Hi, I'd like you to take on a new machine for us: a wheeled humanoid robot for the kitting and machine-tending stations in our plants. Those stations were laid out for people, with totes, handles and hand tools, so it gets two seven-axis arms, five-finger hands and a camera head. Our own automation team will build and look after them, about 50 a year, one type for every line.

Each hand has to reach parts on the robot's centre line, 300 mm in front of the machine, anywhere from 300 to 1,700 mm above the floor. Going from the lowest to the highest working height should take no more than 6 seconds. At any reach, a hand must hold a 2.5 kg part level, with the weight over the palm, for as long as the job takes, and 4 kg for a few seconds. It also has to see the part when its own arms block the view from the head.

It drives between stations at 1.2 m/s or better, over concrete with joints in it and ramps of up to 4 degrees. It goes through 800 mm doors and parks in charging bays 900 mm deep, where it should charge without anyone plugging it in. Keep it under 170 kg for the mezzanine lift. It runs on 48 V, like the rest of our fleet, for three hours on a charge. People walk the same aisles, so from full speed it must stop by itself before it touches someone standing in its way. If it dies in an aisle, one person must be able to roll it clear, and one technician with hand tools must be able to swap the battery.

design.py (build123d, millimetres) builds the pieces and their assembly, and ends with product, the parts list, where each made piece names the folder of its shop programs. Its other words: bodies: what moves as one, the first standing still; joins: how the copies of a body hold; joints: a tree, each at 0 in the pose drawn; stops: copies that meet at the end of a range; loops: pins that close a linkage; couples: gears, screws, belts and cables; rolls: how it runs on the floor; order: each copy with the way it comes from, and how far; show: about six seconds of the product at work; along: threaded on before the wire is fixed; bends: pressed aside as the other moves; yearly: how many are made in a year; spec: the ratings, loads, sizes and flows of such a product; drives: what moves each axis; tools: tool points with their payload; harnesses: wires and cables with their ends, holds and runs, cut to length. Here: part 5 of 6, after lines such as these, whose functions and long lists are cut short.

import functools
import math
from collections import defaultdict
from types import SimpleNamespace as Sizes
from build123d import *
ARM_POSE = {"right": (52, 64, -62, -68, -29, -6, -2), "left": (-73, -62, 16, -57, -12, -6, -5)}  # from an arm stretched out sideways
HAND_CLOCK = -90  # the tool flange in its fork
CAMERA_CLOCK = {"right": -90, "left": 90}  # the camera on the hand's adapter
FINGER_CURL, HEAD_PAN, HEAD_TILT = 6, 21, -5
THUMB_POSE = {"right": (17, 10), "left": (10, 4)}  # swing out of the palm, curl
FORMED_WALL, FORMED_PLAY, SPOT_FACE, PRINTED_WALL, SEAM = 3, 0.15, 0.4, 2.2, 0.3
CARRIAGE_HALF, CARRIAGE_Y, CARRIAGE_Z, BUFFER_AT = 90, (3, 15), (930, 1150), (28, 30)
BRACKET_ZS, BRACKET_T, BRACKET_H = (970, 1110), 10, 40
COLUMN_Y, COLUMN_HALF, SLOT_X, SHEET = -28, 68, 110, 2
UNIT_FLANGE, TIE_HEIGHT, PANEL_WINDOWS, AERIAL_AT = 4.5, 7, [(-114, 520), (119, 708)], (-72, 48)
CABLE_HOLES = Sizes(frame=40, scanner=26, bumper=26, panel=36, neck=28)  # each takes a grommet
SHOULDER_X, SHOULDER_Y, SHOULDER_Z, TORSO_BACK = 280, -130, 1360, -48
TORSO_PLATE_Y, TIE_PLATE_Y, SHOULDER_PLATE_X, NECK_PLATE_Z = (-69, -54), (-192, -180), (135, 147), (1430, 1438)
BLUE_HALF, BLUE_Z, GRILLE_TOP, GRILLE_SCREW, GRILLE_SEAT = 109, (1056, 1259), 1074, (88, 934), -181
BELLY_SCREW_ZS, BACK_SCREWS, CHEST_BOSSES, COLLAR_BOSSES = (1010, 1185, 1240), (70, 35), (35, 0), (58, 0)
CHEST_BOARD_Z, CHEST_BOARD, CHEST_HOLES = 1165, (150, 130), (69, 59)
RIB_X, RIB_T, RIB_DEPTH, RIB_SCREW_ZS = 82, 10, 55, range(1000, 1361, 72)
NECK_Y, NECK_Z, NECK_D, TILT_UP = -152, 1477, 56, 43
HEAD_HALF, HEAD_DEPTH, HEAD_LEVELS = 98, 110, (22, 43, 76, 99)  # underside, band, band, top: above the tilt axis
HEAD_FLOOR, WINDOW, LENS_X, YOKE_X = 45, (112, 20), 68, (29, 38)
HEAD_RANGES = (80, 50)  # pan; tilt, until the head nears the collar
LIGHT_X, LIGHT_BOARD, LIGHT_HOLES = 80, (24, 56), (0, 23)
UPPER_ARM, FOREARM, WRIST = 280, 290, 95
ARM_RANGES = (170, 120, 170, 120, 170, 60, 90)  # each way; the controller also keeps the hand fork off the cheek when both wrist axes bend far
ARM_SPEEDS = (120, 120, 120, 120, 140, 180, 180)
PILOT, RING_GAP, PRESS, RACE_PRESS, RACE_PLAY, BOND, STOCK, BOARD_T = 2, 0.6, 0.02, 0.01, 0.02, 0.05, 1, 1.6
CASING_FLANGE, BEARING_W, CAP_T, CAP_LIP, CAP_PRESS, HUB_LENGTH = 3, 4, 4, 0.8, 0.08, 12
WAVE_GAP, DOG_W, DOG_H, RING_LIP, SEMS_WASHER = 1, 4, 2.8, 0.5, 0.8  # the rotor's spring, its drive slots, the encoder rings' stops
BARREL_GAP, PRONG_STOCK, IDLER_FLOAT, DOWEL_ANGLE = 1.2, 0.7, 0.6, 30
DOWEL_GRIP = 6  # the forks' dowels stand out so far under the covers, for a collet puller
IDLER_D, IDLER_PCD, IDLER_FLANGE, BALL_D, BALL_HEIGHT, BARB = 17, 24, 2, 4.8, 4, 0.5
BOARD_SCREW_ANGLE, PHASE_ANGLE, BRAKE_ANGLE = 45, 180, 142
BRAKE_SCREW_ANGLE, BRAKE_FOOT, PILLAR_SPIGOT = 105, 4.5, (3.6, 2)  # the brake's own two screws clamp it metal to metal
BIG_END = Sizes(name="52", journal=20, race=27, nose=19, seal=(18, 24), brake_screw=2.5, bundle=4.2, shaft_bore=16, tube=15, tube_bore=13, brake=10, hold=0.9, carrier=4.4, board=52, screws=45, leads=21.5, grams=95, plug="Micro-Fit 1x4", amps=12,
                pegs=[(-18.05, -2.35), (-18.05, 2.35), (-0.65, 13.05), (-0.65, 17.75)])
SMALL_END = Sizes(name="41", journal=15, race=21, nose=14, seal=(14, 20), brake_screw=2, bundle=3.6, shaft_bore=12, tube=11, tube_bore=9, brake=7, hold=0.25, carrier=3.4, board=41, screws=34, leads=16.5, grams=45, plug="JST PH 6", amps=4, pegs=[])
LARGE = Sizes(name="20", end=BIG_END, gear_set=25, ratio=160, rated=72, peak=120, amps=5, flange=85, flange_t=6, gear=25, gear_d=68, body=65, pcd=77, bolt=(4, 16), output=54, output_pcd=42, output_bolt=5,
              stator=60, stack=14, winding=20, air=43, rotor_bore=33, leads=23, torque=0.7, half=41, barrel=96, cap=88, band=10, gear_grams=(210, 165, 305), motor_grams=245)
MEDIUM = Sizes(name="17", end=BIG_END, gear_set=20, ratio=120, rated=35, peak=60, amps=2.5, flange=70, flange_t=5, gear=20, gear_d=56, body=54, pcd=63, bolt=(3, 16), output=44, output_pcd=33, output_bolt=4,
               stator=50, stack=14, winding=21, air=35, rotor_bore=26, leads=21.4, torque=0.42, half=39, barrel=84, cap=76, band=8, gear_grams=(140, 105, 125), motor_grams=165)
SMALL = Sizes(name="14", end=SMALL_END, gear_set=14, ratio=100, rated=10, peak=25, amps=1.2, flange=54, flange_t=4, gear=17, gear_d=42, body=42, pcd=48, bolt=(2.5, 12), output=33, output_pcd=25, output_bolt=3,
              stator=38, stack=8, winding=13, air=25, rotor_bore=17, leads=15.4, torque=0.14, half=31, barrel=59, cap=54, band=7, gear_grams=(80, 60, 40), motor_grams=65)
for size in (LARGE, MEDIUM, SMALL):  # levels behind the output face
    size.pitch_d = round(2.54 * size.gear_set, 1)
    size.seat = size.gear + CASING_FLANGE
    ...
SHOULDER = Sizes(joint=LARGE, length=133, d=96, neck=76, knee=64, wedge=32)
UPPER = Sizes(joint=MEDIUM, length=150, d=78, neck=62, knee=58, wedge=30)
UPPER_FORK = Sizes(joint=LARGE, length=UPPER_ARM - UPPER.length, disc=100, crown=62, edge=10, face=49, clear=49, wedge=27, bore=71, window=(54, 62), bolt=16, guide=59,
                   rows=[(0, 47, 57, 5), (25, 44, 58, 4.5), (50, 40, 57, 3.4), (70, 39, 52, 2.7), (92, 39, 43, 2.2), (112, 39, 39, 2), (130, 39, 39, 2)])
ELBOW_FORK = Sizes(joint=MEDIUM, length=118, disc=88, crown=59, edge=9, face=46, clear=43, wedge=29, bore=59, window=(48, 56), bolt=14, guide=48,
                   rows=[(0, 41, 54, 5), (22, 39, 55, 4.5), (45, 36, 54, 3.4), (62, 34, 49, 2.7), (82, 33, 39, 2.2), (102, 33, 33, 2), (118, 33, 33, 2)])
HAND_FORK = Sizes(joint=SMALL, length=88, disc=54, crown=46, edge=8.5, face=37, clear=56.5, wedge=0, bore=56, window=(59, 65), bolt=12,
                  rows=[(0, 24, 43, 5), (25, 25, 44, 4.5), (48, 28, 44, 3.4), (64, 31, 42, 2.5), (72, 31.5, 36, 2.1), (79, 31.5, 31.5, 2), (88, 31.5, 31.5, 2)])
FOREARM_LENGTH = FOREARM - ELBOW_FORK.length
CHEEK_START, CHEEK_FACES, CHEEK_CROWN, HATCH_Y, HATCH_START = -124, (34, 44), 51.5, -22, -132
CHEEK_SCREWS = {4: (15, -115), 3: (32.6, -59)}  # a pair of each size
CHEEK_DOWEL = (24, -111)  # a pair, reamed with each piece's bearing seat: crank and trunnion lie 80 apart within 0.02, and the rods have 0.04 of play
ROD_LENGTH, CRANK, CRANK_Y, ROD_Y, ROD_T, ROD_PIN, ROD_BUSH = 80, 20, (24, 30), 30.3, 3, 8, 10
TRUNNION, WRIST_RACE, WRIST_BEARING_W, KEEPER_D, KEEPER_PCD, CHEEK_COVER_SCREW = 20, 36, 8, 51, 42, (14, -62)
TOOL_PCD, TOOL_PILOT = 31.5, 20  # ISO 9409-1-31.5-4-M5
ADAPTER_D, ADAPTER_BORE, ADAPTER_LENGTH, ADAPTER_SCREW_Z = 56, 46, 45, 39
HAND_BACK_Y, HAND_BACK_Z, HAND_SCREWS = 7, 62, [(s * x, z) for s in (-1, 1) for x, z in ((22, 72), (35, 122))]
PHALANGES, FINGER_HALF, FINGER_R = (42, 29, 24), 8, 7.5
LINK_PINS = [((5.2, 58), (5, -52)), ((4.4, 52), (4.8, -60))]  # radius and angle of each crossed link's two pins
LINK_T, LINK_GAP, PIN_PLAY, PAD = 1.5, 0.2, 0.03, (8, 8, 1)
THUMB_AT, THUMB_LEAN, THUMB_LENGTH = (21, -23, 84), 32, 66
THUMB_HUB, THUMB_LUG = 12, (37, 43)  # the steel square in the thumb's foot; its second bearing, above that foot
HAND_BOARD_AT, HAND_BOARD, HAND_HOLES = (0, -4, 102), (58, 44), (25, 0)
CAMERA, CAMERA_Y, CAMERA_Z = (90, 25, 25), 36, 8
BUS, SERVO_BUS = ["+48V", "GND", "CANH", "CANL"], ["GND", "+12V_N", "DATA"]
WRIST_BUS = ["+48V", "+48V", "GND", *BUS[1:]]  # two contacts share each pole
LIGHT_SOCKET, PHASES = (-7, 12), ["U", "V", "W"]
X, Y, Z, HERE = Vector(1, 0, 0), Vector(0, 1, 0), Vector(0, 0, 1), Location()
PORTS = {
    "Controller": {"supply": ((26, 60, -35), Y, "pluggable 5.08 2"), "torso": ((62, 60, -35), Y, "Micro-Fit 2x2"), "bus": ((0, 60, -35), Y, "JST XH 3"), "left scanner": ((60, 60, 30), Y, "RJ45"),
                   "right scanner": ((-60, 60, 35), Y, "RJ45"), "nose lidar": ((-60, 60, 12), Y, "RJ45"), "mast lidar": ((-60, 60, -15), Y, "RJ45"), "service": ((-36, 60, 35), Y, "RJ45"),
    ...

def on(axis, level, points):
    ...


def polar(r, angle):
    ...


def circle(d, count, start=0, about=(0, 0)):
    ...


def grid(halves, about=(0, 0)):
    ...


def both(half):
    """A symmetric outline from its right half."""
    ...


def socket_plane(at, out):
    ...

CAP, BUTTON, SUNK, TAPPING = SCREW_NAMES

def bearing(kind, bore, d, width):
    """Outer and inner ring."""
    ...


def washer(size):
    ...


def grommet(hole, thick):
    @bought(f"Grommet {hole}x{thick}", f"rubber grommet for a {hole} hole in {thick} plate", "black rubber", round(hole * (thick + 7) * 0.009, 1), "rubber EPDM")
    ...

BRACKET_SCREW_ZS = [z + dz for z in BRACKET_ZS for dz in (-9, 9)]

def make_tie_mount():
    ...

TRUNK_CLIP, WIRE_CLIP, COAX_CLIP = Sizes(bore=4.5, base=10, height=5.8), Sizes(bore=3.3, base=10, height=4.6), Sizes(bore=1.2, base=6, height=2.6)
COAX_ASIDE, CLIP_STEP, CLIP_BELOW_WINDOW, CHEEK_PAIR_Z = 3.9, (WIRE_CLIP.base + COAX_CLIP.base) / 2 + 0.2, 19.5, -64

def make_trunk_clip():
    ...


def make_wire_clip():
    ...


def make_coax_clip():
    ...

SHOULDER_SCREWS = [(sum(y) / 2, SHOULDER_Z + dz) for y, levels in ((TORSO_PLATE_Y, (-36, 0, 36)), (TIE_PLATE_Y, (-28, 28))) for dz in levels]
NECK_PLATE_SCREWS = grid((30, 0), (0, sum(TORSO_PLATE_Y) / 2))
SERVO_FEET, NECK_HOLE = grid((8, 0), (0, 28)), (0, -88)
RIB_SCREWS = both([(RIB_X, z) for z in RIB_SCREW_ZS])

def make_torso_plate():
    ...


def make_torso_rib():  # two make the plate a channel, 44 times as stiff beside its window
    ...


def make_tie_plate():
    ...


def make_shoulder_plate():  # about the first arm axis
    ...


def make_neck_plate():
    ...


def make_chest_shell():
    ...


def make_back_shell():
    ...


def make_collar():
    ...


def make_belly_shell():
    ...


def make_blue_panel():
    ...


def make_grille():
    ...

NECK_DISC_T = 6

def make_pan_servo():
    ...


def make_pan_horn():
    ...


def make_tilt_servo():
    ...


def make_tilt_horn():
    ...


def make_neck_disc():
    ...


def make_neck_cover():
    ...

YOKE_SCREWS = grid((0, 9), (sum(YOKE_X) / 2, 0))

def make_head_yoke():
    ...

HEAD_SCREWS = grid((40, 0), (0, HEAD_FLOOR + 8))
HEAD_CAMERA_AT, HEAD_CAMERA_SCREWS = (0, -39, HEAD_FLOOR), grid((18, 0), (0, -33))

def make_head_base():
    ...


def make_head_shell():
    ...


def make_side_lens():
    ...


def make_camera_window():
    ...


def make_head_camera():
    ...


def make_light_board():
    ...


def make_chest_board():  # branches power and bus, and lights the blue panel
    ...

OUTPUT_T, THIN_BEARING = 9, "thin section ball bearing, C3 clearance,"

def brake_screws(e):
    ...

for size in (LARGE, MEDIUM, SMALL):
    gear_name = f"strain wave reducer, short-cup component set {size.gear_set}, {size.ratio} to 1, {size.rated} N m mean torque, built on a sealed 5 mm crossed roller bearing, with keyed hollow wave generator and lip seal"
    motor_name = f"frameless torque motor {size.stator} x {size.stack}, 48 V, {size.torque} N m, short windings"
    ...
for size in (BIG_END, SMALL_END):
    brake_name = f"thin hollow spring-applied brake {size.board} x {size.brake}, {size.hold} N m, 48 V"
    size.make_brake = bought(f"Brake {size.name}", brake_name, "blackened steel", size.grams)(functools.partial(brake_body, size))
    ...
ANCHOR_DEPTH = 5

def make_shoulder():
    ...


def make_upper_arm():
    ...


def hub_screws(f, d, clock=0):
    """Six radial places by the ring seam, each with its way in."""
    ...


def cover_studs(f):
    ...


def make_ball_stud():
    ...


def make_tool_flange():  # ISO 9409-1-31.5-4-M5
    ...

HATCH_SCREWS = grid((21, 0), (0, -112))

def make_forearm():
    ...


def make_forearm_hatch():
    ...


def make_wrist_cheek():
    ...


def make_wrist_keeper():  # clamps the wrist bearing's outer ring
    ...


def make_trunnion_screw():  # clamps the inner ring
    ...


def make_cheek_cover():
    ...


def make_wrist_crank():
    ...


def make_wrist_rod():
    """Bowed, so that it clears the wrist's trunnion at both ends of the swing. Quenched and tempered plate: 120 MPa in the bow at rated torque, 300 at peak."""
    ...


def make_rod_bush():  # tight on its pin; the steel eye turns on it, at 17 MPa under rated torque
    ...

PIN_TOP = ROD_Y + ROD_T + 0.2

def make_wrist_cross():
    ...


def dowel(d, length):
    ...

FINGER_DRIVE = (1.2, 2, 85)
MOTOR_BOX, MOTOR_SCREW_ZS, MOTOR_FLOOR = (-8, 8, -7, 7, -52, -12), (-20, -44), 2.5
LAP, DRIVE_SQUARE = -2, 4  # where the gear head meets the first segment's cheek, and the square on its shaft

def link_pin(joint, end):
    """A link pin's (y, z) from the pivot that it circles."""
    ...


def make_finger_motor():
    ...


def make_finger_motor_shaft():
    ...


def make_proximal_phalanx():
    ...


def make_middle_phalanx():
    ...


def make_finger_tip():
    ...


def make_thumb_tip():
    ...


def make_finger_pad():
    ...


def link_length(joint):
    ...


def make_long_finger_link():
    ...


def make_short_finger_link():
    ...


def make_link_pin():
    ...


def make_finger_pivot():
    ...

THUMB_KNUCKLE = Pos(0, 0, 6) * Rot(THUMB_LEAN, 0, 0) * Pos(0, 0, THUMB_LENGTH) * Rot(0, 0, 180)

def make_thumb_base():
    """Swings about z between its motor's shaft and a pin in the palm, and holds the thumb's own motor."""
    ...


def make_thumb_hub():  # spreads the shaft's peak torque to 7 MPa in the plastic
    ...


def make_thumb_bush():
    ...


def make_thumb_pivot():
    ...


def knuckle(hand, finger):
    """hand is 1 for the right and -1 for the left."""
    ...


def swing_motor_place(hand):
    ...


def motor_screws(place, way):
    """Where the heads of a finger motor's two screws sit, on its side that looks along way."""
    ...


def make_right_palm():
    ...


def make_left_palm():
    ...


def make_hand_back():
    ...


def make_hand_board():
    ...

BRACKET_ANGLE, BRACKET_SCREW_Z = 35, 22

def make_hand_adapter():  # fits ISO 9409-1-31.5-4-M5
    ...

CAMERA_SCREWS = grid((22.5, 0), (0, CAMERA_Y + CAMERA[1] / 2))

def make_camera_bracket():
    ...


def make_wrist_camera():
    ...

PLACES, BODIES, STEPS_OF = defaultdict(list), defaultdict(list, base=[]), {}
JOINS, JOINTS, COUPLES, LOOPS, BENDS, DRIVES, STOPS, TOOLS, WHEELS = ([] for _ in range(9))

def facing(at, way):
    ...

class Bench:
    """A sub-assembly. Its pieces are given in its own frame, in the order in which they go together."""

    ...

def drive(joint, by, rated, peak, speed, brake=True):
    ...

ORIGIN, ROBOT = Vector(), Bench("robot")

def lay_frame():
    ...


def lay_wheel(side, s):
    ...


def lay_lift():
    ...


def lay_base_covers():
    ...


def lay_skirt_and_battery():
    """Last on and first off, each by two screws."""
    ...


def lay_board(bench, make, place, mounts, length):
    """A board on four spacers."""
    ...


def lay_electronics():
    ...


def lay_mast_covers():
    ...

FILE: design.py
def lay_joint(link, name, j, place, output, angle, speed, anchored):
    """Builds a joint and bolts it into its link. output is the body on its output flange, which stands at angle."""
    e, rotor, turn = j.end, name + " rotor", Rot(0, 0, angle)
    joint, shaft = Bench(name + " joint", link.frame * place, link.body), Bench(name + " shaft", link.frame * place, rotor)
    outer, inner = bearing(THIN_BEARING, e.journal, e.race, BEARING_W)
    casing = joint.put(j.make_casing)
    joint.stator = joint.put(j.make_stator, glue=casing)
    spindle = shaft.put(j.make_shaft)
    magnets = shaft.put(j.make_rotor, way=-Z, glue=spindle)
    joint.mount(shaft)
    joint.put(j.make_plate, Pos(0, 0, -j.gear))
    floating, fixed = (joint.unit([(outer, None), (inner, rotor)], Pos(0, 0, z), way) for z, way in ((-j.gear - BEARING_W - WAVE_GAP, Z), (j.back_z, -Z)))
    JOINS.extend([[floating[1], spindle, "press"], [fixed[1], spindle, "press"], [fixed[0], casing, "glue"]])
    joint.put(e.make_spring, Pos(0, 0, -j.gear))
    _, flexspline, wave, _ = joint.unit([(j.make_gear, None), (j.make_output, output, turn), (j.make_wave, rotor), (j.make_seal, output)])
    joint.brake, _ = joint.unit([(e.make_brake, None), (e.make_disc, rotor)], Pos(0, 0, j.back_z), -Z)
    joint.screws(CAP, e.brake_screw, 8, on("z", j.back_z - BRAKE_FOOT, brake_screws(e)), -Z)
    JOINS.append([wave, spindle, "glue"])  # the keys carry the torque; this, the tube and the rings take a retaining compound that comes off cold
    joint.put(e.make_motor_ring, Pos(0, 0, j.brake_z), -Z, body=rotor, glue=spindle)
    tube = joint.put(j.make_tube, body=output, glue=flexspline)
    joint.put(e.make_output_ring, Pos(0, 0, j.brake_z), -Z, body=output, glue=tube)
    joint.several(e.make_pillar, [Pos(p) for p in on("z", j.brake_z, circle(e.screws, 2, BOARD_SCREW_ANGLE))], -Z, 10)
    joint.board = joint.put(e.make_board, Pos(0, 0, j.board_z) * Rot(0, 180, 0), -Z)
    if anchored:
        joint.anchor = joint.put(e.make_anchor, Pos(0, 0, j.board_z) * Rot(0, 180, 0), -Z, 20, glue=joint.board)
    joint.board_screws = joint.several(e.make_screw, [facing(p, -Z) for p in on("z", j.board_z - BOARD_T, circle(e.screws, 2, BOARD_SCREW_ANGLE))], -Z, 25)
    out = (place * Pos(Z)).position - place.position
    link.mount(joint, out, 110)
    joint.bolts = link.screws(CAP, *j.bolt, [(place * Pos(x, y, j.flange_t - j.gear)).position for x, y in circle(j.pcd, 6)], out)
    joint.hinge(rotor, link.body, (0, 0, j.motor_z), Z)
    COUPLES.append({"follows": rotor, "drive": output if "crank" in output else name, "ratio": -j.ratio, "between": [wave, flexspline], "unit": True})
    drive(name, [joint.stator, magnets], j.rated, j.peak, speed)
    joint.size = j
    return joint


def roll_place(length):
    return Pos(0, 0, -length - PILOT) * Rot(180, 0, 0)


def bend_place(face, z=0):
    return Pos(0, face, z) * Rot(-90, 0, 0)


def lay_fork(arm, link, f, frame, body):
    """Closes a link's barrel, and bolts the next fork over it."""
    j, fork, closure = f.joint, Bench("", frame, body), Bench(body + " barrel cap", link.frame * bend_place(-f.joint.half), link.body)
    fork.steps = arm.steps
    fork.cap = closure.put(j.make_cap)
    outer, inner = bearing(THIN_BEARING, SMALL_END.journal, SMALL_END.race, BEARING_W)
    rings = closure.unit([(outer, None), (inner, body)], way=-Z)
    fork.mount(closure, -Y, 30)
    fork.casting = fork.put(f.make, travel=120)
    pin = 2 * j.output_bolt + 4 + DOWEL_GRIP
    fork.several(dowel(j.output_bolt, pin), [facing(p, -Y) for p in on("y", f.face + DOWEL_GRIP, circle(j.output_pcd, 2, DOWEL_ANGLE))], Y, pin + 2, press=fork.casting)
    fork.screws(CAP, j.output_bolt, f.bolt, on("y", f.face, circle(j.output_pcd, 6)), Y)
    fork.pin = fork.put(f.make_pin, bend_place(-j.half) * Rot(180, 0, 0), -Y, 30)
    fork.screws(BUTTON, 3, 6, on("y", -f.face - IDLER_FLANGE, circle(IDLER_PCD, 2)), -Y)
    JOINS.extend([[fork.cap, link.casting, "press"], [rings[0], fork.cap, "glue"]])
    fork.size = f
    return fork


def close_fork(fork):
    f = fork.size
    for at, way in hub_screws(f, 2 * f.rows[-1][1] - 0.4):
        fork.screws(SUNK, 3, 8, [at], -way)
    for s in (1, -1):
        studs = fork.several(make_ball_stud, [facing(p, Y * s) for p in on("y", s * f.face, cover_studs(f))], Y * s, 6)
        cover = fork.put(f.make_cover, Rot(0, 0, 90 - 90 * s), Y * s, 25)
        JOINS.extend([cover, stud, "snap"] for stud in studs)


def lay_hub(link, f, j, fork_frame, body):
    hub = Bench("", fork_frame * Pos(0, 0, f.length), body)
    hub.steps = link.steps
    disc = hub.put(f.make_hub, way=-Z)
    hub.screws(CAP, j.output_bolt, 12, on("z", -8, circle(j.output_pcd, 6, 30)), -Z)
    link.guide = hub.put(f.make_guide, way=-Z, travel=20, glue=disc)


def lay_arm(side, s):
    q, names = ARM_POSE[side], [f"{side} J{i}" for i in range(1, 8)]
    bodies = ["torso", *(f"{side} {n}" for n in ("shoulder", "upper fork", "upper arm", "elbow fork", "forearm", "wrist", "hand"))]
    f1 = Pos(s * SHOULDER_X, SHOULDER_Y, SHOULDER_Z) * Rot(0, s * 90, 0) * Rot(0, 0, 180 + q[0])
    f2 = f1 * Rot(0, q[1], 0)
    f3 = f2 * Pos(0, 0, UPPER_ARM) * Rot(0, 0, q[2])
    f4 = f3 * Rot(0, q[3], 0)
    f5 = f4 * Pos(0, 0, FOREARM) * Rot(0, 0, q[4])
    f6 = f5 * Rot(0, q[5], 0) * Location(Plane(ORIGIN, x_dir=-Z, z_dir=-Y))
    f7 = f6 * Rot(0, q[6] - 90, 0)
    pivots = [(f1, -SHOULDER.length, Z), (f2, 0, Y), (f3, -UPPER.length, Z), (f4, 0, Y), (f5, -FOREARM_LENGTH, Z), (f5, 0, Y), (f7, 0, Y)]
    for i, (frame, z, axis) in enumerate(pivots):
        Bench("", frame).hinge(names[i], bodies[i], (0, 0, z), axis, bodies[i + 1], range=[-ARM_RANGES[i] - q[i], ARM_RANGES[i] - q[i]])
    shoulder, upper, fore, cross = (Bench(bodies[i], frame, bodies[i]) for i, frame in ((1, f1), (3, f3), (5, f5), (6, f6)))
    for link, make in ((shoulder, make_shoulder), (upper, make_upper_arm), (fore, make_forearm), (cross, make_wrist_cross)):
        link.casting = link.put(make)
    crank = f"{side} wrist crank"
    seats = [(shoulder, LARGE, roll_place(SHOULDER.length), bodies[0], 0), (shoulder, LARGE, bend_place(LARGE.half), bodies[2], 0),
             (upper, MEDIUM, roll_place(UPPER.length), bodies[2], 30), (upper, MEDIUM, bend_place(MEDIUM.half), bodies[4], 0),
             (fore, SMALL, roll_place(FOREARM_LENGTH), bodies[4], 30), (fore, SMALL, bend_place(CRANK_Y[0], -ROD_LENGTH), crank, 30), (cross, SMALL, bend_place(SMALL.half), bodies[7], -90)]
    joints = [lay_joint(link, names[i], j, place, output, q[i] + clock, ARM_SPEEDS[i], i in (2, 4)) for i, (link, j, place, output, clock) in enumerate(seats)]
    lay_hub(upper, UPPER_FORK, MEDIUM, f2, bodies[2])
    lay_hub(fore, ELBOW_FORK, SMALL, f4, bodies[4])

    # The wrist: a parallelogram of crank, rods and cross
    crank_place = Pos(0, 0, -ROD_LENGTH) * Rot(0, q[5], 0)
    rods = {f"{side} wrist rod {n}": (Rot(0, q[5], 0) * Pos(x, ROD_Y, 0)).position for n, x in ((1, -CRANK), (2, CRANK))}
    lever = fore.put(make_wrist_crank, crank_place, Y, body=crank)
    fore.screws(SUNK, 3, 12, [(crank_place * Pos(p)).position for p in on("y", CRANK_Y[1], circle(SMALL.output_pcd, 6, 30))], Y, crank)
    for far in rods.values():
        near = far - Z * ROD_LENGTH
        pin = fore.put(dowel(ROD_PIN, 9), facing(near + Y * (PIN_TOP - ROD_Y), -Y), Y, body=crank, press=lever)
        fore.put(make_rod_bush, facing(near, Y), Y, body=crank, press=pin)
    cross.several(make_rod_bush, [facing((0, y, -ROD_Y), -Z) for y in (-CRANK, CRANK)], -Z, press=cross.casting)
    hand_fork = lay_fork(cross, cross, HAND_FORK, f7, bodies[7])
    wrist = Bench(f"{side} wrist and cheek", f5, bodies[5])
    wrist.mount(cross)
    for rod, far in rods.items():
        wrist.put(make_wrist_rod, Pos(far) * (HERE if rod.endswith("1") else Pos(0, ROD_T, 0) * Rot(0, 0, 180)), Y, body=rod)
        fore.hinge(rod, bodies[6], far, Y)
        LOOPS.append({"between": [rod, crank], "at": fore.point(far - Z * ROD_LENGTH), "axis": fore.way(Y)})
    cheek = Bench(f"{side} cheek", f5, bodies[5])
    fore.cheek = cheek.put(make_wrist_cheek)
    outer, inner = bearing("crossed roller bearing", TRUNNION, WRIST_RACE, WRIST_BEARING_W)
    rings = cheek.unit([(outer, None), (inner, bodies[6])], bend_place(CHEEK_FACES[1] - WRIST_BEARING_W), Y)
    cheek.put(make_wrist_keeper, Pos(0, CHEEK_FACES[1], 0), Y)
    cheek.screws(SUNK, 3, 8, on("y", CHEEK_FACES[1] + SHEET, circle(KEEPER_PCD, 4, 45)), Y)
    JOINS.append([rings[1], cross.casting, "press"])
    wrist.mount(cheek, Y)
    wrist.put(make_trunnion_screw, bend_place(CHEEK_FACES[1]), Y, body=bodies[6])
    fore.several(dowel(4, 14), [facing(p, Y) for p in on("y", CHEEK_FACES[0] - 7.5, both([CHEEK_DOWEL]))], Y, 20, press=fore.casting)
    fore.mount(wrist, Y)
    for size, at in CHEEK_SCREWS.items():
        fore.cheek_screws = fore.screws(SUNK, size, 16, on("y", CHEEK_FACES[1], both([at])), Y)
    fore.hinge(crank, bodies[5], (0, CRANK_Y[0], -ROD_LENGTH), Y)
    hand_fork.steps = fore.steps
    flange_place = Pos(0, 0, HAND_FORK.length) * Rot(0, 0, HAND_CLOCK)
    flange = hand_fork.put(make_tool_flange, flange_place)
    hand = lay_hand(side, -s, f7 * flange_place * Pos(0, 0, WRIST - HAND_FORK.length), fore, flange)
    close_fork(hand_fork)
    fore.put(make_cheek_cover, way=Y)
    fore.screws(SUNK, 3, 12, on("y", CHEEK_CROWN - 1, both([CHEEK_COVER_SCREW])), Y)

    # From the shoulder out
    plate = Bench("", body="torso")
    plate.steps = shoulder.steps
    plate.put(make_shoulder_plate, Pos(s * SHOULDER_PLATE_X[1], SHOULDER_Y, SHOULDER_Z) * Rot(0, 90 - 90 * s, 0), X * -s)
    plate.screws(CAP, 5, 16, on("x", s * SHOULDER_PLATE_X[0], circle(LARGE.output_pcd, 6, 30, (SHOULDER_Y, SHOULDER_Z))), X * -s)
    ROBOT.mount(shoulder, X * s)
    shoulder.plate_screws = ROBOT.screws(SUNK, 6, 25, on("x", s * SHOULDER_PLATE_X[1], SHOULDER_SCREWS[:3]), X * s, "torso")
    upper_fork = lay_fork(ROBOT, shoulder, UPPER_FORK, f2, bodies[2])
    upper_fork.mount(upper)
    close_fork(upper_fork)
    elbow_fork = lay_fork(ROBOT, upper, ELBOW_FORK, f4, bodies[4])
    elbow_fork.mount(fore, Z, 60)
    close_fork(elbow_fork)
    hatch = Bench("", f5, bodies[5])
    hatch.steps = ROBOT.steps
    hatch.put(make_forearm_hatch, way=-Y, travel=30)
    hatch.screws(CAP, 3, 12, on("y", HATCH_Y - 7, HATCH_SCREWS), -Y)
    # The arm's rating at its flange, hand and camera included. In a level hand, 150 further out, the wrist holds 3 kg without end and 5 kg briefly
    TOOLS.append({"on": flange, "at": hand.point(ORIGIN), "payload_kg": 6})
    return Sizes(side=side, s=s, joints=joints, links=[shoulder, upper, fore, cross], forks=[upper_fork, elbow_fork, hand_fork], hand=hand)

def next_curl(joint, curl):
    """How far a crossed link bends the next finger joint when this one stands at curl."""
    (r0, a0), (r1, a1) = LINK_PINS[joint]
    z, y = polar(r0, a0 + curl)
    reach, bearing_angle = math.hypot(z - PHALANGES[joint], y), math.atan2(y, z - PHALANGES[joint])
    return a1 + 360 - math.degrees(bearing_angle + math.acos((reach ** 2 + r1 ** 2 - link_length(joint) ** 2) / (2 * reach * r1)))


def lay_finger(name, frame, parent, segments, curl, most=85):
    finger, bodies = Bench(name + " finger", frame, parent), [parent, name, name + " middle", name + " tip"]
    places, angle, stand_off = [HERE, Rot(curl, 0, 0)], curl, LINK_GAP + LINK_T / 2
    motor = finger.unit([(make_finger_motor, None), (make_finger_motor_shaft, name, places[1])])
    copies = [motor[0], finger.put(segments[0], places[1], -X, 30, name, glue=motor[1])]
    finger.hinge(name, parent, ORIGIN, X, range=[-curl, most - curl])
    drive(name, motor, *FINGER_DRIVE)
    for k, make in enumerate(segments[1:]):
        out, body, link = X * (1, -1)[k], bodies[k + 2], f"{name} link {k + 1}"
        angle = next_curl(k, angle)
        places.append(places[-1] * Pos(0, 0, PHALANGES[k]) * Rot(angle, 0, 0))
        copies.append(finger.put(make, places[-1], out, 30, body))
        finger.put(make_finger_pivot, facing(places[-1].position + out * FINGER_HALF, out), out, 30, bodies[k + 1], press=copies[k + 1])
        pivots = (places[k] * Pos(0, 0, PHALANGES[0] * k), places[-1])
        a, b = ((pivot * Pos(0, *link_pin(k, end))).position + out * (FINGER_HALF + stand_off) for end, pivot in enumerate(pivots))
        finger.put((make_long_finger_link, make_short_finger_link)[k], Location(Plane(a, x_dir=X, z_dir=b - a)), out, 30, link)
        for p, i in ((a, k), (b, k + 2)):
            finger.put(make_link_pin, facing(p + out * stand_off, out), out, 30, bodies[i], press=copies[i])
        finger.hinge(body, bodies[k + 1], places[-1].position, X)
        finger.hinge(link, bodies[k], a, X)
        LOOPS.append({"between": [link, body], "at": finger.point(b), "axis": finger.way(X)})
    finger.put(make_finger_pad, places[-1] * Pos(0, -6.5, 11.5), (places[-1] * Pos(-Y)).position - places[-1].position, 10, body, glue=copies[-1])
    finger.motor = motor[0]
    return finger


FINGERS = ("index", "second", "ring", "little")


def lay_hand(side, s, frame, arm, flange):
    body, swing, (swung, thumb_curl) = f"{side} hand", f"{side} thumb swing", THUMB_POSE[side]
    hand, cuff = Bench(body, frame, body), Bench("", frame, body)
    hand.palm = hand.put(make_right_palm if s > 0 else make_left_palm)
    hand.fingers = [lay_finger(f"{side} {n}", frame * knuckle(s, i), body, (make_proximal_phalanx, make_middle_phalanx, make_finger_tip), FINGER_CURL) for i, n in enumerate(FINGERS)]
    for finger in hand.fingers:
        hand.mount(finger, Y, 50)
    hand.screws(CAP, 2, 8, [p for i in range(4) for p in motor_screws(knuckle(s, i), -Y)], -Y)
    pivot = Pos(s * THUMB_AT[0], *THUMB_AT[1:]) * Rot(0, 0, s * swung)
    motor_place = swing_motor_place(s)
    whole, base = Bench(swing + " unit", frame, body), Bench(swing + " base", frame * pivot, swing)
    motor = whole.unit([(make_finger_motor, None, motor_place), (make_finger_motor_shaft, swing, pivot * Location(Plane((0, 0, LAP), x_dir=-Z, z_dir=Y)))])
    foot = base.put(make_thumb_base)
    JOINS.append([base.put(make_thumb_hub, Pos(0, 0, SEAM), -Z, glue=foot), motor[1], "glue"])
    thumb = lay_finger(f"{side} thumb", base.frame * THUMB_KNUCKLE, swing, (make_proximal_phalanx, make_thumb_tip), thumb_curl, 55)
    socket = Bench("", thumb.frame, swing)
    socket.steps = base.steps
    socket.mount(thumb, Z, 60)
    socket.screws(CAP, 2, 8, [(0, 10, MOTOR_SCREW_ZS[0])], Y)
    whole.mount(base)
    hand.put(make_thumb_bush, pivot, press=hand.palm)
    hand.mount(whole, X * s, 100)
    hand.screws(CAP, 2, 8, motor_screws(motor_place, -Y), -Y)
    hand.put(make_thumb_pivot, pivot * Pos(0, 0, THUMB_LUG[1] + SEAM), Z, 20, swing, press=foot)
    hand.hinge(swing, body, pivot.position, Z * s, range=[-swung, 80 - swung])
    drive(swing, motor, *FINGER_DRIVE)
    hand.board = hand.put(make_hand_board, Location(Plane(HAND_BOARD_AT, x_dir=-X, z_dir=Y)), Y)
    hand.board_screws = hand.screws(TAPPING, 2.2, 6.5, on("y", HAND_BOARD_AT[1] + BOARD_T, grid(HAND_HOLES, (0, HAND_BOARD_AT[2]))), Y)
    cuff.steps = arm.steps
    cuff.put(dowel(5, 8), Pos(0, TOOL_PCD / 2, -4.5), press=flange)
    hand.adapter = cuff.put(make_hand_adapter)
    cuff.screws(CAP, 5, 12, on("z", 6, circle(TOOL_PCD, 4, 45)), Z)
    eye = Bench("", frame * Rot(0, 0, CAMERA_CLOCK[side]), body)
    eye.steps = arm.steps
    eye.put(make_camera_bracket, way=Y)
    for turn in (-BRACKET_ANGLE, BRACKET_ANGLE):
        eye.screws(CAP, 3, 8, [(*polar(31, 90 + turn), BRACKET_SCREW_Z)], Vector(*polar(1, 90 + turn)))
    hand.camera = eye.put(make_wrist_camera, way=Y)
    eye.screws(BUTTON, 3, 8, on("z", CAMERA_Z - 4, CAMERA_SCREWS), -Z)
    cuff.mount(hand)
    for x, y in circle(ADAPTER_D, 4, 45):
        cuff.screws(TAPPING, 2.9, 13, [(x, y, ADAPTER_SCREW_Z)], Vector(x, y).normalized())
    cuff.put(make_hand_back, way=Y)
    cuff.screws(TAPPING, 2.2, 9.5, on("y", HAND_BACK_Y + 3, HAND_SCREWS), Y)
    hand.thumb, hand.swing_motor, hand.eye, hand.s = thumb, motor[0], eye, s
    return hand


def lay_torso_frame():
    frame = Bench("torso frame", body="torso")
    frame.put(make_torso_plate)
    frame.several(make_torso_rib, [Pos(s * RIB_X, 0, 0) for s in (-1, 1)], -Y)
    frame.screws(SUNK, 6, 30, on("y", TORSO_PLATE_Y[1], RIB_SCREWS), Y)
    lay_board(frame, make_chest_board, Location(Plane((0, TORSO_PLATE_Y[0], CHEST_BOARD_Z), x_dir=X, z_dir=-Y)), CHEST_HOLES, 16)
    ROBOT.mount(frame, -Y)
    for s in (-1, 1):
        ROBOT.screws(CAP, 6, 20, [(s * (CARRIAGE_HALF + BRACKET_T), sum(TORSO_PLATE_Y) / 2, z) for z in BRACKET_SCREW_ZS], X * s, "torso")


def lay_neck_and_head():
    z0, z1 = NECK_PLATE_Z
    top = Bench("neck and head", body="torso")
    top.put(make_neck_plate)
    top.put(grommet(CABLE_HOLES.neck, z1 - z0), Pos(*NECK_HOLE, z0), Z, 20)
    pan = top.unit([(make_pan_servo, None), (make_pan_horn, "neck", Rot(0, 0, HEAD_PAN))], Pos(0, NECK_Y, z1 + 17.5))
    top.screws(CAP, 3, 12, [(x, NECK_Y + y, z0) for x, y in SERVO_FEET], -Z)
    neck = Bench("neck", Pos(0, NECK_Y, NECK_Z) * Rot(0, 0, HEAD_PAN), "neck")
    neck.put(make_neck_disc)
    tilt = neck.unit([(make_tilt_servo, None), (make_tilt_horn, "head", Rot(0, 0, HEAD_TILT))], Location(Plane((0, 0, TILT_UP), x_dir=-Y, z_dir=X)))
    neck.screws(SUNK, 3, 10, on("z", 0, circle(22, 2)), -Z)
    top.mount(neck)
    neck.steps = top.steps
    neck.several(washer(3), [Pos(p) for p in on("z", NECK_DISC_T, circle(34, 2, 90))])
    neck.screws(CAP, 3, 10, on("z", NECK_DISC_T + 0.5, circle(34, 2, 90)), Z)
    neck.put(make_neck_cover)
    for s in (-1, 1):
        neck.screws(BUTTON, 3, 8, [(s * NECK_D / 2, 0, NECK_DISC_T / 2)], X * s)
    ROBOT.mount(top)
    ROBOT.screws(CAP, 5, 16, on("z", z1, NECK_PLATE_SCREWS), Z, "torso")
    ROBOT.put(make_collar, travel=150, body="torso")
    ROBOT.screws(TAPPING, 2.9, 16, on("z", z0, grid(COLLAR_BOSSES, (0, NECK_Y))), -Z, "torso")
    head = Bench("", neck.frame * Pos(0, 0, TILT_UP) * Rot(HEAD_TILT, 0, 0), "head")
    head.steps = ROBOT.steps
    for s in (-1, 1):
        head.put(make_head_yoke, Rot(0, 0, 90 - 90 * s), X * s)
        head.screws(CAP, 3, 16, on("x", s * 34, circle(11, 2)), X * s)
    tray = Bench("head tray", head.frame, "head")
    tray.put(make_head_base)
    tray.put(make_head_camera, Pos(HEAD_CAMERA_AT))
    tray.screws(BUTTON, 3, 8, on("z", HEAD_FLOOR - 3, HEAD_CAMERA_SCREWS), -Z)
    tray.several(make_light_board, [Rot(0, 0, turn) * Pos(LIGHT_X, 0, HEAD_FLOOR + 3) for turn in (0, 180)])
    tray.screws(TAPPING, 2.2, 6.5, on("z", HEAD_FLOOR + 3 + BOARD_T, both(grid(LIGHT_HOLES, (LIGHT_X, 0)))), Z)
    head.mount(tray)
    head.screws(TAPPING, 2.9, 9.5, on("z", HEAD_FLOOR, both(YOKE_SCREWS)), Z)
    crown = Bench("head crown", head.frame, "head")
    shell = crown.put(make_head_shell)
    crown.put(make_camera_window, way=-Y, glue=shell)
    crown.several(make_side_lens, [HERE, Rot(0, 0, 180)], -Z, glue=shell)
    head.mount(crown)
    head.screws(TAPPING, 2.9, 9.5, on("y", HEAD_DEPTH / 2, HEAD_SCREWS), Y)
    neck.hinge("head pan", "torso", ORIGIN, Z, "neck", range=[-HEAD_RANGES[0] - HEAD_PAN, HEAD_RANGES[0] - HEAD_PAN])
    head.hinge("head tilt", "neck", ORIGIN, X, "head", range=[-HEAD_RANGES[1] - HEAD_TILT, HEAD_RANGES[1] - HEAD_TILT])
    drive("head pan", pan, 1, 2, 60, False)
    drive("head tilt", tilt, 1, 2, 60, False)
    return neck, head


def lay_torso_covers():
    ROBOT.put(make_tie_plate, way=-Y, body="torso")
    for s in (-1, 1):
        ROBOT.screws(SUNK, 6, 25, on("x", s * SHOULDER_PLATE_X[1], SHOULDER_SCREWS[3:]), X * s, "torso")
    ROBOT.put(make_chest_shell, way=-Y, travel=130, body="torso")
    ROBOT.screws(TAPPING, 2.9, 19, on("y", TIE_PLATE_Y[1], grid(CHEST_BOSSES, (0, SHOULDER_Z))), Y, "torso")
    ROBOT.put(make_back_shell, way=Y, travel=130, body="torso")
    ROBOT.screws(BUTTON, 4, 16, on("y", TORSO_BACK, grid(BACK_SCREWS, (0, SHOULDER_Z))), Y, "torso")
    belly = Bench("belly", body="torso")
    shell = belly.put(make_belly_shell)
    belly.put(make_blue_panel, way=-Y, glue=shell)
    belly.put(make_grille, way=-Y, glue=shell)
    belly.screws(TAPPING, 2.2, 9.5, on("y", GRILLE_SEAT, both([GRILLE_SCREW])), -Y)
    ROBOT.mount(belly, -Y, 300)
    for s in (-1, 1):
        ROBOT.screws(CAP, 4, 35, [(s * (CARRIAGE_HALF + 27), sum(TORSO_PLATE_Y) / 2, z) for z in BELLY_SCREW_ZS], X * s, "torso")


SIDES = {"right": -1, "left": 1}
lay_frame()
for side_name, sign in SIDES.items():
    lay_wheel(side_name, sign)
lay_lift()
lay_base_covers()
lay_electronics()
lay_torso_frame()
ARMS = [lay_arm(side_name, sign) for side_name, sign in SIDES.items()]
NECK, HEAD = lay_neck_and_head()
lay_torso_covers()
lay_mast_covers()
lay_skirt_and_battery()


# ======== Wiring ========
# BAT, 48 V 40 A: battery (BMS on CAN, 40 A fuse, charged by its own socket or the docking contacts), main switch, power board. The board fuses every branch.
#   At 6 % charge the controller stops the robot. Once the voltage has stayed at its 5 % level for 10 s, the board switches the converter off, which drops the contactors too:
#   only the brake release is then left on BAT, until the battery is charged or swapped. It frees wheels and lift, but not the arms, which need the controller.
# DRIVES, 48 V: BAT through two contactors in series. Each branch carries its drives' ratings, and the controller shares the 40 A among them.
#   Wheel drive 22 A (fuse 25) and lift drive 12 A (fuse 15): each motor's phases, brake and encoder share one servo cable.
#   Torso 22 A (fuse 25): through the lift's chain to the chest board, then 11 A to each arm (fuse 12): both shoulder joints at rated torque and top speed.
#   The arm's bus runs from board to board through the hollow joints, behind a 4 A fuse from J5 on. Each joint board drives its motor and brake,
#   and reads its two encoder rings. The hand board makes 12 V 5 A for six finger servos, each behind a 1 A fuse. Each camera has its own coax to the controller.
#   All supply wires are 200 C silicone, and each bears more than its fuse: AWG10 51 A (fuse 40), AWG12 38 (25), AWG16 21 (15), AWG18 16 (12), AWG30 2 (1).
#   The elbow fork's AWG20 and the JST PH contacts carry only what passes the 4 A fuse.
# A stop: button (two channels), a radar's or scanner's field, toe, tail or well edge, or the controller's watchdog. The relay tells the controller at once, which ramps all axes down.
#   It also starts the wheel drive's own braking ramp at once (RAMP1, RAMP2): 1.5 m/s2 to standstill, safely monitored, then torque off and brakes closed.
#   After 1.2 s it takes the torque off the lift, closes its brake, and drops both contactors, which closes the arms' brakes. The well edge has no delay.
#   It arms again only by the reset button, and only if both contactors' mirror contacts show them open; after a field, by itself once that has been clear for 2 s.
#   Three radars ahead and two scanners abeam and astern reach the relay by two OSSDs each way, not through the controller. From 1.5 m/s the base needs
#   0.23 m to react and 0.75 m to brake, so the fields reach 1.3 m ahead and astern. They shrink to 0.15 m, and astern to 0.06 m, only while the wheel drive's safe speed monitor shows under 0.3 m/s.
#   The monitor also holds each wheel to 50 mm/s backwards, so that no part of the tail edge moves astern any faster.
# Brake release, 48 V 3 A from BAT: while the switch on the service panel is held, it feeds the wheels' or the lift's brake directly, or the arms' bus and
#   the controller's input that has the joint boards lift theirs. The torque stays off, and the shorted windings let torso and arms sink slowly.
# LOGIC, 24 V 8 A: converter on BAT. Controller, safety relay with its sensors and contactor coils, fan, chest board. The controller feeds and reads cameras, lidars and limit sensors.
# 12 V 3 A: made on the chest board, for the lights, and for the neck servos through a switch that opens when DRIVES drops.
# The cutting list: free lengths in mm, run by run. The two arms share theirs.
CUT_LENGTHS = {
    "battery": [130, 90, 195, 90, 170, 140, 140], "docking": [95, 125], "contactor loop": [100, 105, 115], "contactor bridge": [67], "wheel drive supply": [105],
    "lift drive supply": [100], "converter supply": [150, 140, 140], "controller supply": [210], "safety relay supply": [145], "fan": [260], "drive bus": [385],
    "drive bus link": [85], "coils": [43, 70, 125], "torque off": [180, 70, 80], "stop signal": [100], "right wheel motor": [270, 245], "left wheel motor": [270, 340],
    "brake release": [105, 120, 55, 150, 190, 125], "radar link 1": [120, 175], "radar link 2": [175, 120], "tail edge": [195, 55],
    "lift motor": [120, 140], "left scanner": [325, 110, 140, 190, 85, 145, 125, 105, 190, 220],
    "base sensors": [325, 110, 275, 185, 130, 300, 305, 275, 205, 125, 160, 85, 165, 165, 165, 135, 305, 210, 85, 145, 125, 105, 120, 130, 125, 225, 275, 195, 180, 250],
    "mast": [170, 145, 125, 125, 125, 125, 155, 90, 110, 110, 115, 85, 75, 160, 150, 120, 130, 145],
    "lift": [73, 100, 240, 80, 80, 65, 55, 75, 110, 613, 155, 110, 90, 110, 195, 65, 60, 65], "pan servo": [100, 115, 70], "tilt servo": [90],
    "head": [100, 115, 200, 95, 125, 39, 50, 100, 90], "arm feed": [105, 240], "shoulder link": [75], "upper arm link": [95], "forearm link": [31],
    "upper fork lead": [125, 160], "upper fork tail": [14, 130, 60], "elbow fork lead": [108, 145], "elbow fork tail": [14, 105, 42], "wrist link": [120, 85], "hand link": [105, 170],
    "finger": [21], "thumb": [90], "thumb swing": [90], "shoulder coax": [275, 245, 115], "upper arm coax": [220, 240, 105],
    "forearm coax": [200, 150], "wrist coax": [15, 102, 135, 125], "camera lead": [45],
    "motor 20": [21], "brake 52": [15], "motor 17": [21], "motor 14": [17], "brake 41": [11],
}
HARNESSES = []
COLOURS = {"GND": "black", "CANH": "yellow", "CANL": "green", "DATA": "white", "U": "brown", "V": "grey", "W": "blue", "BRAKE": "violet", "LOGIC": "orange"}
HIGH_CURRENT = {"amps": 12.5}  # Micro-Fit+ contacts
CAMERA_PAIRS = {"right": -30, "head": 1, "left": 30}  # across the torso plate


def colour(net):
    return COLOURS.get(net.split("_")[0], "red")


def place_of(copy):
    name, n = copy.rsplit("-", 1)
    return Bench("", PLACES[name][int(n) - 1], next(body for body, names in BODIES.items() if copy in names))


def header(board, ref, **more):
    return {"board": board, "ref": ref, **more}


def port(copy, name, **more):
    unit, (at, out, plug) = place_of(copy), PORTS[copy.rsplit("-", 1)[0]][name]
    return {"on": copy, "by": plug, "at": unit.point(at), "out": unit.way(out), "row": unit.way(socket_plane(at, out).x_dir), "keyed": "labelled " + name, **more}


def lead(copy, at, out, row=X, **more):
    unit = place_of(copy)
    return {"on": copy, "by": "lead", "at": unit.point(at), "out": unit.way(out), "row": unit.way(row), **more}


def stuck(make, host, at, up, along):
    """Sticks a clip or tie mount on a piece, right after that piece is put; on the frame, once it is welded and coated."""
    after = "@frame" if host == FRAME else host
    bench, steps = Bench("", body=place_of(host).body), STEPS_OF[after]
    name = bench.put(make, Location(Plane(at, x_dir=along, z_dir=up)), up, 10, glue=host)
    steps.insert(next(i for i, step in enumerate(steps, 1) if after in step.get("put", ())), bench.steps[0])
    return name


def clipped(host, at, up, along, make=make_wire_clip, size=WIRE_CLIP, **more):
    """A clip at a place in the host's own frame."""
    piece = place_of(host)
    at, up, along = piece.point(at), piece.way(up), piece.way(along)
    return {"by": stuck(make, host, at, up, along), "at": at + up * size.height / 2, "along": along, **more}


def tied(host, at, up, along, d):
    """A tie round a bundle of diameter d."""
    return {"tie": stuck(make_tie_mount, host, at, up, along), "at": Vector(at) + up * (TIE_HEIGHT + d / 2), "along": along}


def breakout(at, along):
    return {"at": Vector(at), "along": along}


def wires(nets, a, b, gauges, amps, first=(1, 1)):
    """Pin to pin. gauges: of the supply wires, and of the signals."""
    signal = lambda net: net.startswith(("CAN", "DATA"))
    return [[net, f"{a}.{first[0] + i}", f"{b}.{first[1] + i}", f"{gauges[signal(net)]} {colour(net.split('>')[0])}", 0.05 if signal(net) else amps] for i, net in enumerate(nets)]


def cable(kind, d, a, b, amps, nets=()):
    cores = [[net, str(pin), str(pin), colour(net), amps] for pin, net in enumerate(nets, 1)]
    return {"kind": kind, "d": d, "from": a, "to": b, **({"cores": cores} if nets else {"amps": amps})}


def coax(a, b, d=1.13):
    return cable("torsion-rated robot coax", d, a, b, 0.25)


def camera_pair(name, way):
    """The plug pair in a camera's coax, on the torso plate above the chest board."""
    end = {"on": "Torso plate-1", "by": "SMA", "at": Vector(CAMERA_PAIRS[name], TORSO_PLATE_Y[0] - 3.9, 1274), "out": Z * way, "row": X, "fitted_in_place": True, "keyed": "labelled " + name}
    return end | ({"mates": f"lift.{name} camera"} if way > 0 else {})


def harness(name, after, ends, runs, holds=None, cover=None, like=None, **conductors):
    """runs name ends and holds in turn, with points between them. Their free lengths come from the cutting list."""
    lengths, laid = iter(CUT_LENGTHS.get(like or name, ())), []
    for run in runs:
        run, via = run if isinstance(run, dict) else {"via": run, **({"cover": cover} if cover else {})}, []
        for item in run["via"][:-1]:
            via += [item, next(lengths, 0)] if isinstance(item, str) else [Vector(item)]
        laid.append({**run, "via": [*via, run["via"][-1]]})
    HARNESSES.append({"name": name, "after": after, "ends": ends, "holds": holds or {}, "runs": laid, **conductors})


def jumper(name, after, a, b, way=(), **more):
    """One run from end a to end b, by way of points and holds."""
    holds = {f"hold {i}": item for i, item in enumerate(way) if isinstance(item, dict)}
    harness(name, after, {"a": a, "b": b}, [["a", *(f"hold {i}" if isinstance(item, dict) else item for i, item in enumerate(way)), "b"]], holds, **more)


def wire_joint(name, joint):
    j, e, after = joint.size, joint.size.end, joint.board_screws[-1]
    jumper(name + " motor", after, lead(joint.stator, (*polar(j.leads, PHASE_ANGLE), j.floor_z + 0.5), -Z, Y, pitch=1.2), header(joint.board, "J3", out=joint.way(Z)),
           like="motor " + j.name, wires=wires(PHASES, "a", "b", ["AWG22 PTFE" if j.amps > 4 else "AWG24 PTFE"], j.amps))
    jumper(name + " brake", after, lead(joint.brake, (*polar(e.leads, BRAKE_ANGLE), -1), -Z, Vector(*polar(1, BRAKE_ANGLE + 90)), pitch=2), header(joint.board, "J4", out=joint.way(Z)),
           like="brake " + e.name, wires=wires(["+48V", "BRAKE"], "a", "b", ["AWG28 PTFE"], 0.08))


def through(joint):
    """The way along a joint's cable tube, from its board to its output."""
    return [joint.point(0, 0, joint.size.brake_z), joint.point(0, 0, 0)]


def over_prong(fork, x=0):
    """From the driven prong's face in through its window."""
    f = fork.size
    return [fork.point(x, f.face - 4, f.window[0] + 3), fork.point(x, 18, f.window[0] + 5)]


def wire_arm(arm):
    side, joints, hand, (shoulder, upper, fore, cross) = arm.side, arm.joints, arm.hand, arm.links

    def link(name, after, a, b, way, conductors):
        jumper(f"{side} {name}", after, a, b, way, like=name, cover="twisted", wires=conductors)

    def bus(gauge, amps, nets=BUS):
        return wires(nets, "a", "b", [f"AWG{gauge} silicone", "AWG28 silicone"], amps)

    def wrist_bus(supply, amps):
        return bus(26, amps / 2, [supply, supply, *WRIST_BUS[2:]])

    def socket(i, ref, **more):
        return header(joints[i].board, ref, keyed="labelled " + ref, **(HIGH_CURRENT if i < 4 else {}), **more)

    def early(i, ref):
        return socket(i, ref, after=joints[i].board_screws[-1])

    def clip(fork):
        kind = (make_trunk_clip, TRUNK_CLIP) if fork is arm.forks[0] else (make_wire_clip, WIRE_CLIP)
        return [clipped(fork.casting, (0, fork.size.face, fork.size.window[0] - CLIP_BELOW_WINDOW), Y, Z, *kind), *over_prong(fork)]

    for i, joint in enumerate(joints, 1):
        wire_joint(f"{side} J{i}", joint)
    own = ["+48V_R>+48V", *BUS[1:]] if arm.s < 0 else ["+48V_L>+48V", "GND", "CANH_L>CANH", "CANL_L>CANL"]
    link("arm feed", shoulder.plate_screws[-1], header("Chest board-1", "J3" if arm.s < 0 else "J4", fitted_in_place=True, keyed="labelled " + side, **HIGH_CURRENT), early(0, "J1"),
         [(arm.s * 55, -110, 1245), tied("Torso plate-1", (arm.s * 62, TORSO_PLATE_Y[0], 1295), -Y, Z, 4.5), (arm.s * 75, SHOULDER_Y + 10, SHOULDER_Z - 5), *through(joints[0])[::-1]], bus(18, 11, own))
    link("shoulder link", joints[1].bolts[-1], early(0, "J2"), socket(1, "J2"), [shoulder.point(p) for p in ((-22, -17, -56), (-14, -21, -42), (-24, -29, -25))], bus(18, 11))
    link("upper arm link", joints[3].bolts[-1], early(2, "J2"), socket(3, "J2"), [upper.point(p) for p in ((-23, -15, -75), (-10, -16, -42), (-22, -27, -24))], bus(18, 6.5))
    link("forearm link", joints[5].bolts[-1], early(4, "J2"), socket(5, "J2"), [fore.point(0, -28, -114)], wrist_bus("+48V", 3.2))
    doubled = [[net, f"a.{a}", f"b.{b}", f"AWG24 silicone {colour(net)}", 1.9] for net, a, b in (("+48V_F>+48V", 1, 1), ("+48V_F>+48V", 2, 1), ("GND", 3, 2), ("GND", 4, 2))]
    tails = (bus(18, 9), doubled + wires(BUS[2:], "a", "b", ["AWG28 silicone"] * 2, 0, (5, 3)))
    for name, fork, i, feed, tail in zip(("upper fork", "elbow fork"), arm.forks, (1, 3), (bus(18, 9), bus(20, 3.8)), tails):
        f, roll, carrier = fork.size, joints[i + 1], arm.links[(i + 1) // 2]
        wall, anchor = STOCK + 3.85 - f.bore / 2, place_of(roll.anchor)
        pair = lambda way: {"on": fork.casting, "by": "Micro-Fit 2x2", "at": fork.point(0, wall, f.length - 42), "out": fork.way(Z * way), "row": fork.way(X),
                            "fitted_in_place": True, **HIGH_CURRENT}
        link(name + " lead", fork.pin, early(i, "J1"), pair(1), [*through(joints[i]), *clip(fork), fork.point(0.7 * wall, 4, f.window[1] + 14), fork.point(0.5 * wall, 0.6 * wall, f.length - 22)], feed)
        # Loose wires, gripped at both ends of a straight stretch on the axis: 130 long at J3 and 105 at J5
        grips = [{"by": roll.anchor, "at": anchor.point(0, 0, -ANCHOR_DEPTH), "along": anchor.way(-Z), "after": roll.board_screws[-1]},
                 {"tie": carrier.guide, "at": fork.point(0, 0, f.length - f.guide), "along": fork.way(-Z), "after": carrier.guide}]
        jumper(f"{side} {name} tail", roll.board_screws[-1], socket(i + 1, "J1"), {**pair(-1), "mates": f"{side} {name} lead.b", "after": "@" + carrier.name},
               [*grips, fork.point(0, wall / 2, f.length - f.guide - 14)], like=name + " tail", wires=tail)
    link("wrist link", fore.cheek_screws[-1], socket(5, "J1", fitted_in_place=True), early(6, "J2"),
         [*through(joints[5]), fore.point(0, CHEEK_FACES[1] - 1, 3 - ROD_LENGTH), clipped(fore.cheek, (0, CHEEK_FACES[1], -ROD_LENGTH / 2), Y, Z), cross.point(0, 0, -36), cross.point(0, -10, -23.5)],
         wrist_bus("+48V_F>+48V", 2.2))
    link("hand link", "@" + hand.name, early(6, "J1"), header(hand.board, "J1", fitted_in_place=True), [*through(joints[6]), *clip(arm.forks[2]), hand.point(0, 0, -15), hand.point(0, 0, 50)],
         wrist_bus("+48V_F>+48V", 0.9))
    wire_hand(side, hand)
    wire_wrist_camera(arm)


def wire_wrist_camera(arm):
    """Its coax lies beside the bus, and parts in both forks, on the cheek and in the hand's adapter. Each length goes into its first joint on the bench, and is led on as the arm grows."""
    side, joints, hand, (shoulder, upper, fore, cross) = arm.side, arm.joints, arm.hand, arm.links

    def pair(fork, way, **more):
        return {"on": fork.casting, "by": "U.FL", "at": fork.point(fork.size.bore / 2 - STOCK - 1.7, 0, fork.size.length - 22), "out": fork.way(-X * way), "exit": fork.way(-Z),
                "row": fork.way(Y), **more}

    def clip(host, y, z, after):
        return clipped(host, (COAX_ASIDE, y, z), Y, Z, make_coax_clip, COAX_CLIP, after=after)

    def on_prong(fork):
        return [clip(fork.casting, fork.size.face, fork.size.window[0] - CLIP_BELOW_WINDOW + CLIP_STEP, fork.pin), *over_prong(fork, COAX_ASIDE)]

    def loop(fork):
        """A U in the fork's hollow adds free length for the roll joint's twist."""
        side, low = fork.size.bore / 2 - 5, fork.size.window[1] + 3
        return [fork.point(side, 0, low + 12), fork.point(side / 2 + 2, 0, low), fork.point(4, 0, low + 14)]

    def over(joint, *points):
        return map(place_of(joint.board).point, points)

    def staked(joint, x, y, along):
        """A bead of silicone adhesive on a joint's board, so that each stretch takes the twist of one joint."""
        board = place_of(joint.board)
        return {"by": "glue", "on": joint.board, "at": board.point(x, y, BOARD_T + 1.7), "along": board.way(along)}

    def board_to_board(i):
        """In through a roll joint, over both boards beside their sockets, and out through the bend joint."""
        roll, bend = joints[i : i + 2]
        if roll.size.end is BIG_END:
            way = [staked(roll, 0, -17.5, -Y), *over(roll, (-2, -23, 12), (-10, 0, 22)), *over(bend, (-10, 40, -9), (-10, 28, 3), (-10, 16, 5), (-3, 4, 7.3))]
        else:
            way = [*over(roll, (5, 1, 5)), staked(roll, 10, 12, Y), *over(bend, (10, 36, 0), (10, 22, 4), (10, 9, 5), (4, 1, 5))]
        aside = roll.way(-Y) * (roll.size.end.tube_bore / 2 - 0.8) * (i > 0)  # past the wire anchor
        return [*(p + aside for p in through(roll)[::-1]), *way, *through(bend)]

    def cheek_pair(way, **more):
        return {"on": fore.cheek, "by": "U.FL", "at": fore.point(COAX_ASIDE + 1, CHEEK_FACES[1] + 1.7, CHEEK_PAIR_Z), "out": fore.way(Y * way), "exit": fore.way(Z * way), "row": fore.way(X),
                "after": fore.cheek_screws[-1], **more}

    def adapter_pair(way, **more):
        return {"on": hand.adapter, "by": "U.FL", "at": hand.eye.point(ADAPTER_BORE / 2 - 1.7, 0, BRACKET_SCREW_Z), "out": hand.eye.way(-X * way), "exit": hand.eye.way(Y * way), "row": hand.eye.way(Z),
                "after": hand.camera, **more}

    upper_fork, elbow_fork, hand_fork = arm.forks
    bench = [joint.board_screws[-1] for joint in joints]
    for name, after, a, b, way in (
            ("shoulder coax", bench[0], camera_pair(side, 1) | {"after": shoulder.plate_screws[-1]}, pair(upper_fork, -1, after=upper_fork.pin),
             [(arm.s * 70, SHOULDER_Y + 5, SHOULDER_Z), *board_to_board(0), *on_prong(upper_fork)]),
            ("upper arm coax", bench[2], pair(upper_fork, 1, mates=f"{side} shoulder coax.b", after="@" + upper.name), pair(elbow_fork, -1, after=elbow_fork.pin),
             [*loop(upper_fork), *board_to_board(2), *on_prong(elbow_fork)]),
            ("forearm coax", bench[4], pair(elbow_fork, 1, mates=f"{side} upper arm coax.b", after="@" + fore.name), cheek_pair(-1),
             [*loop(elbow_fork), *board_to_board(4), fore.point(3, CHEEK_FACES[1] - 1, 3 - ROD_LENGTH)]),
            ("wrist coax", bench[6], cheek_pair(1, mates=f"{side} forearm coax.b"), adapter_pair(-1),
             [clip(fore.cheek, CHEEK_FACES[1], -ROD_LENGTH / 2 - CLIP_STEP, fore.cheek_screws[-1]), fore.point(3, CHEEK_FACES[1] + 4, -9),
              *map(cross.point, ((-2, 0, -36), (-6, -10, -23), (-10, -20, -21))), staked(joints[6], 10, 12, -Y), *over(joints[6], (4, 1, 5)),
              *through(joints[6]), *on_prong(hand_fork), hand.point(0, 0, -15), hand.point(0, 0, 8), hand.eye.point(10, -13, BRACKET_SCREW_Z)]),
            ("camera lead", hand.camera, adapter_pair(1, mates=f"{side} wrist coax.b"), lead(hand.camera, (0, CAMERA_Y, BRACKET_SCREW_Z), -Y), [hand.eye.point(7, 13, BRACKET_SCREW_Z)])):
        jumper(f"{side} {name}", after, a, b, way, like=name, cables=[coax("a", "b")])


def finger_bus(ref):
    """Each finger socket has its supply behind a fuse of its own."""
    return ["GND", "SERVO_" + ref, "DATA"]


def wire_hand(side, hand):
    s, rear = hand.s, (0, 2, MOTOR_BOX[4])
    leads = [(name, lead(finger.motor, rear, -Z, pitch=1.25), n, []) for name, finger, n in zip(FINGERS, hand.fingers, (2, 3, 4, 5)[::s])]
    leads += [("thumb", lead(hand.thumb.motor, (1, -1, MOTOR_BOX[4]), -Z, pitch=1.25), 6 if s > 0 else 7, [(s * 20, -17, 105), (s * 12, -13, 117), (s * 12, -8, 127), (s * 14, -2, 127), (s * 16, 7, 112)]),
              ("thumb swing", lead(hand.swing_motor, (MOTOR_BOX[0], 4 * s, -37), -X, Z, pitch=1.25), 7 if s > 0 else 6, [(-s * 16, -7, 97), (-s * 16, -5.5, 122), (-s * 16, -2, 127), (-s * 16, 7, 112)])]
    for name, end, n, way in leads:
        jumper(f"{side} {name} motor", hand.board_screws[-1], end, header(hand.board, f"J{n}", keyed="any socket will do"), [hand.point(p) for p in way],
               like=name if way else "finger", wires=wires(finger_bus(f"J{n}"), "a", "b", ["AWG30 silicone"] * 2, 0.5))


def wire_head():
    chest, servo = "Chest board-1", wires(SERVO_BUS, "a", "b", ["AWG24 silicone"] * 2, 1.5)
    jumper("pan servo", "@neck and head", header(chest, "J5"), port("Pan servo-1", "in"),
           [(-17, -102, 1245), tied("Torso plate-1", (-12, TORSO_PLATE_Y[0], 1298), -Y, Z, 3), tied("Torso plate-1", (-12, TORSO_PLATE_Y[0], 1405), -Y, Z, 3), (-3, -88, 1434)], wires=servo)
    jumper("tilt servo", "@neck", port("Pan servo-1", "out"), port("Tilt servo-1", "in"), [(12, -92, 1474), NECK.point(3, 34, 11)], wires=servo)
    ends = {"chest": header(chest, "J6"), "pair": camera_pair("head", 1), "camera": lead("Head camera-1", (50, 13, 14.5), Y), "left light": header("Light board-1", "J1"), "right light": header("Light board-2", "J1")}
    holds = {"torso": tied("Torso plate-1", (8, TORSO_PLATE_Y[0], 1405), -Y, Z, 4), "neck": clipped("Tilt servo-1", (0, -10, -4), -Y, Z, after="@neck"), "head": clipped("Head base-1", (48, 0, HEAD_FLOOR), Z, X),
             "chest tie": tied("Torso plate-1", (14, TORSO_PLATE_Y[0], 1298), -Y, Z, 4), "light clip": tied("Head base-1", HEAD.point(-10, 32, HEAD_FLOOR), HEAD.way(Z), HEAD.way(X), 2)}
    inside = lambda x, y, up: HEAD.point(x, y, HEAD_FLOOR + up)
    runs = [["chest", (12, -102, 1245), "chest tie", "torso", (4, -80, 1445), (-20, -86, 1478), NECK.point(-6, 32, 15), NECK.point(-10, 16, 32), NECK.point(-13, 12, 54), "neck", inside(6, 0, -2), inside(18, 0, 14), "head"],
            ["pair", "torso"], ["head", inside(58, -8, 10), "camera"], ["head", inside(64, 8, 22), "left light"], ["head", inside(56, 22, 6), "light clip", inside(-62, 0, 22), "right light"]]
    gauges = ["AWG28 silicone"] * 2
    harness("head", "@head tray", ends, runs, holds, "twisted", cables=[coax("pair", "camera")],
            wires=[*wires(["+12V", "GND"], "chest", "left light", gauges, 0.1), *wires(["+12V", "GND"], "chest", "right light", gauges, 0.1, (3, 1))])
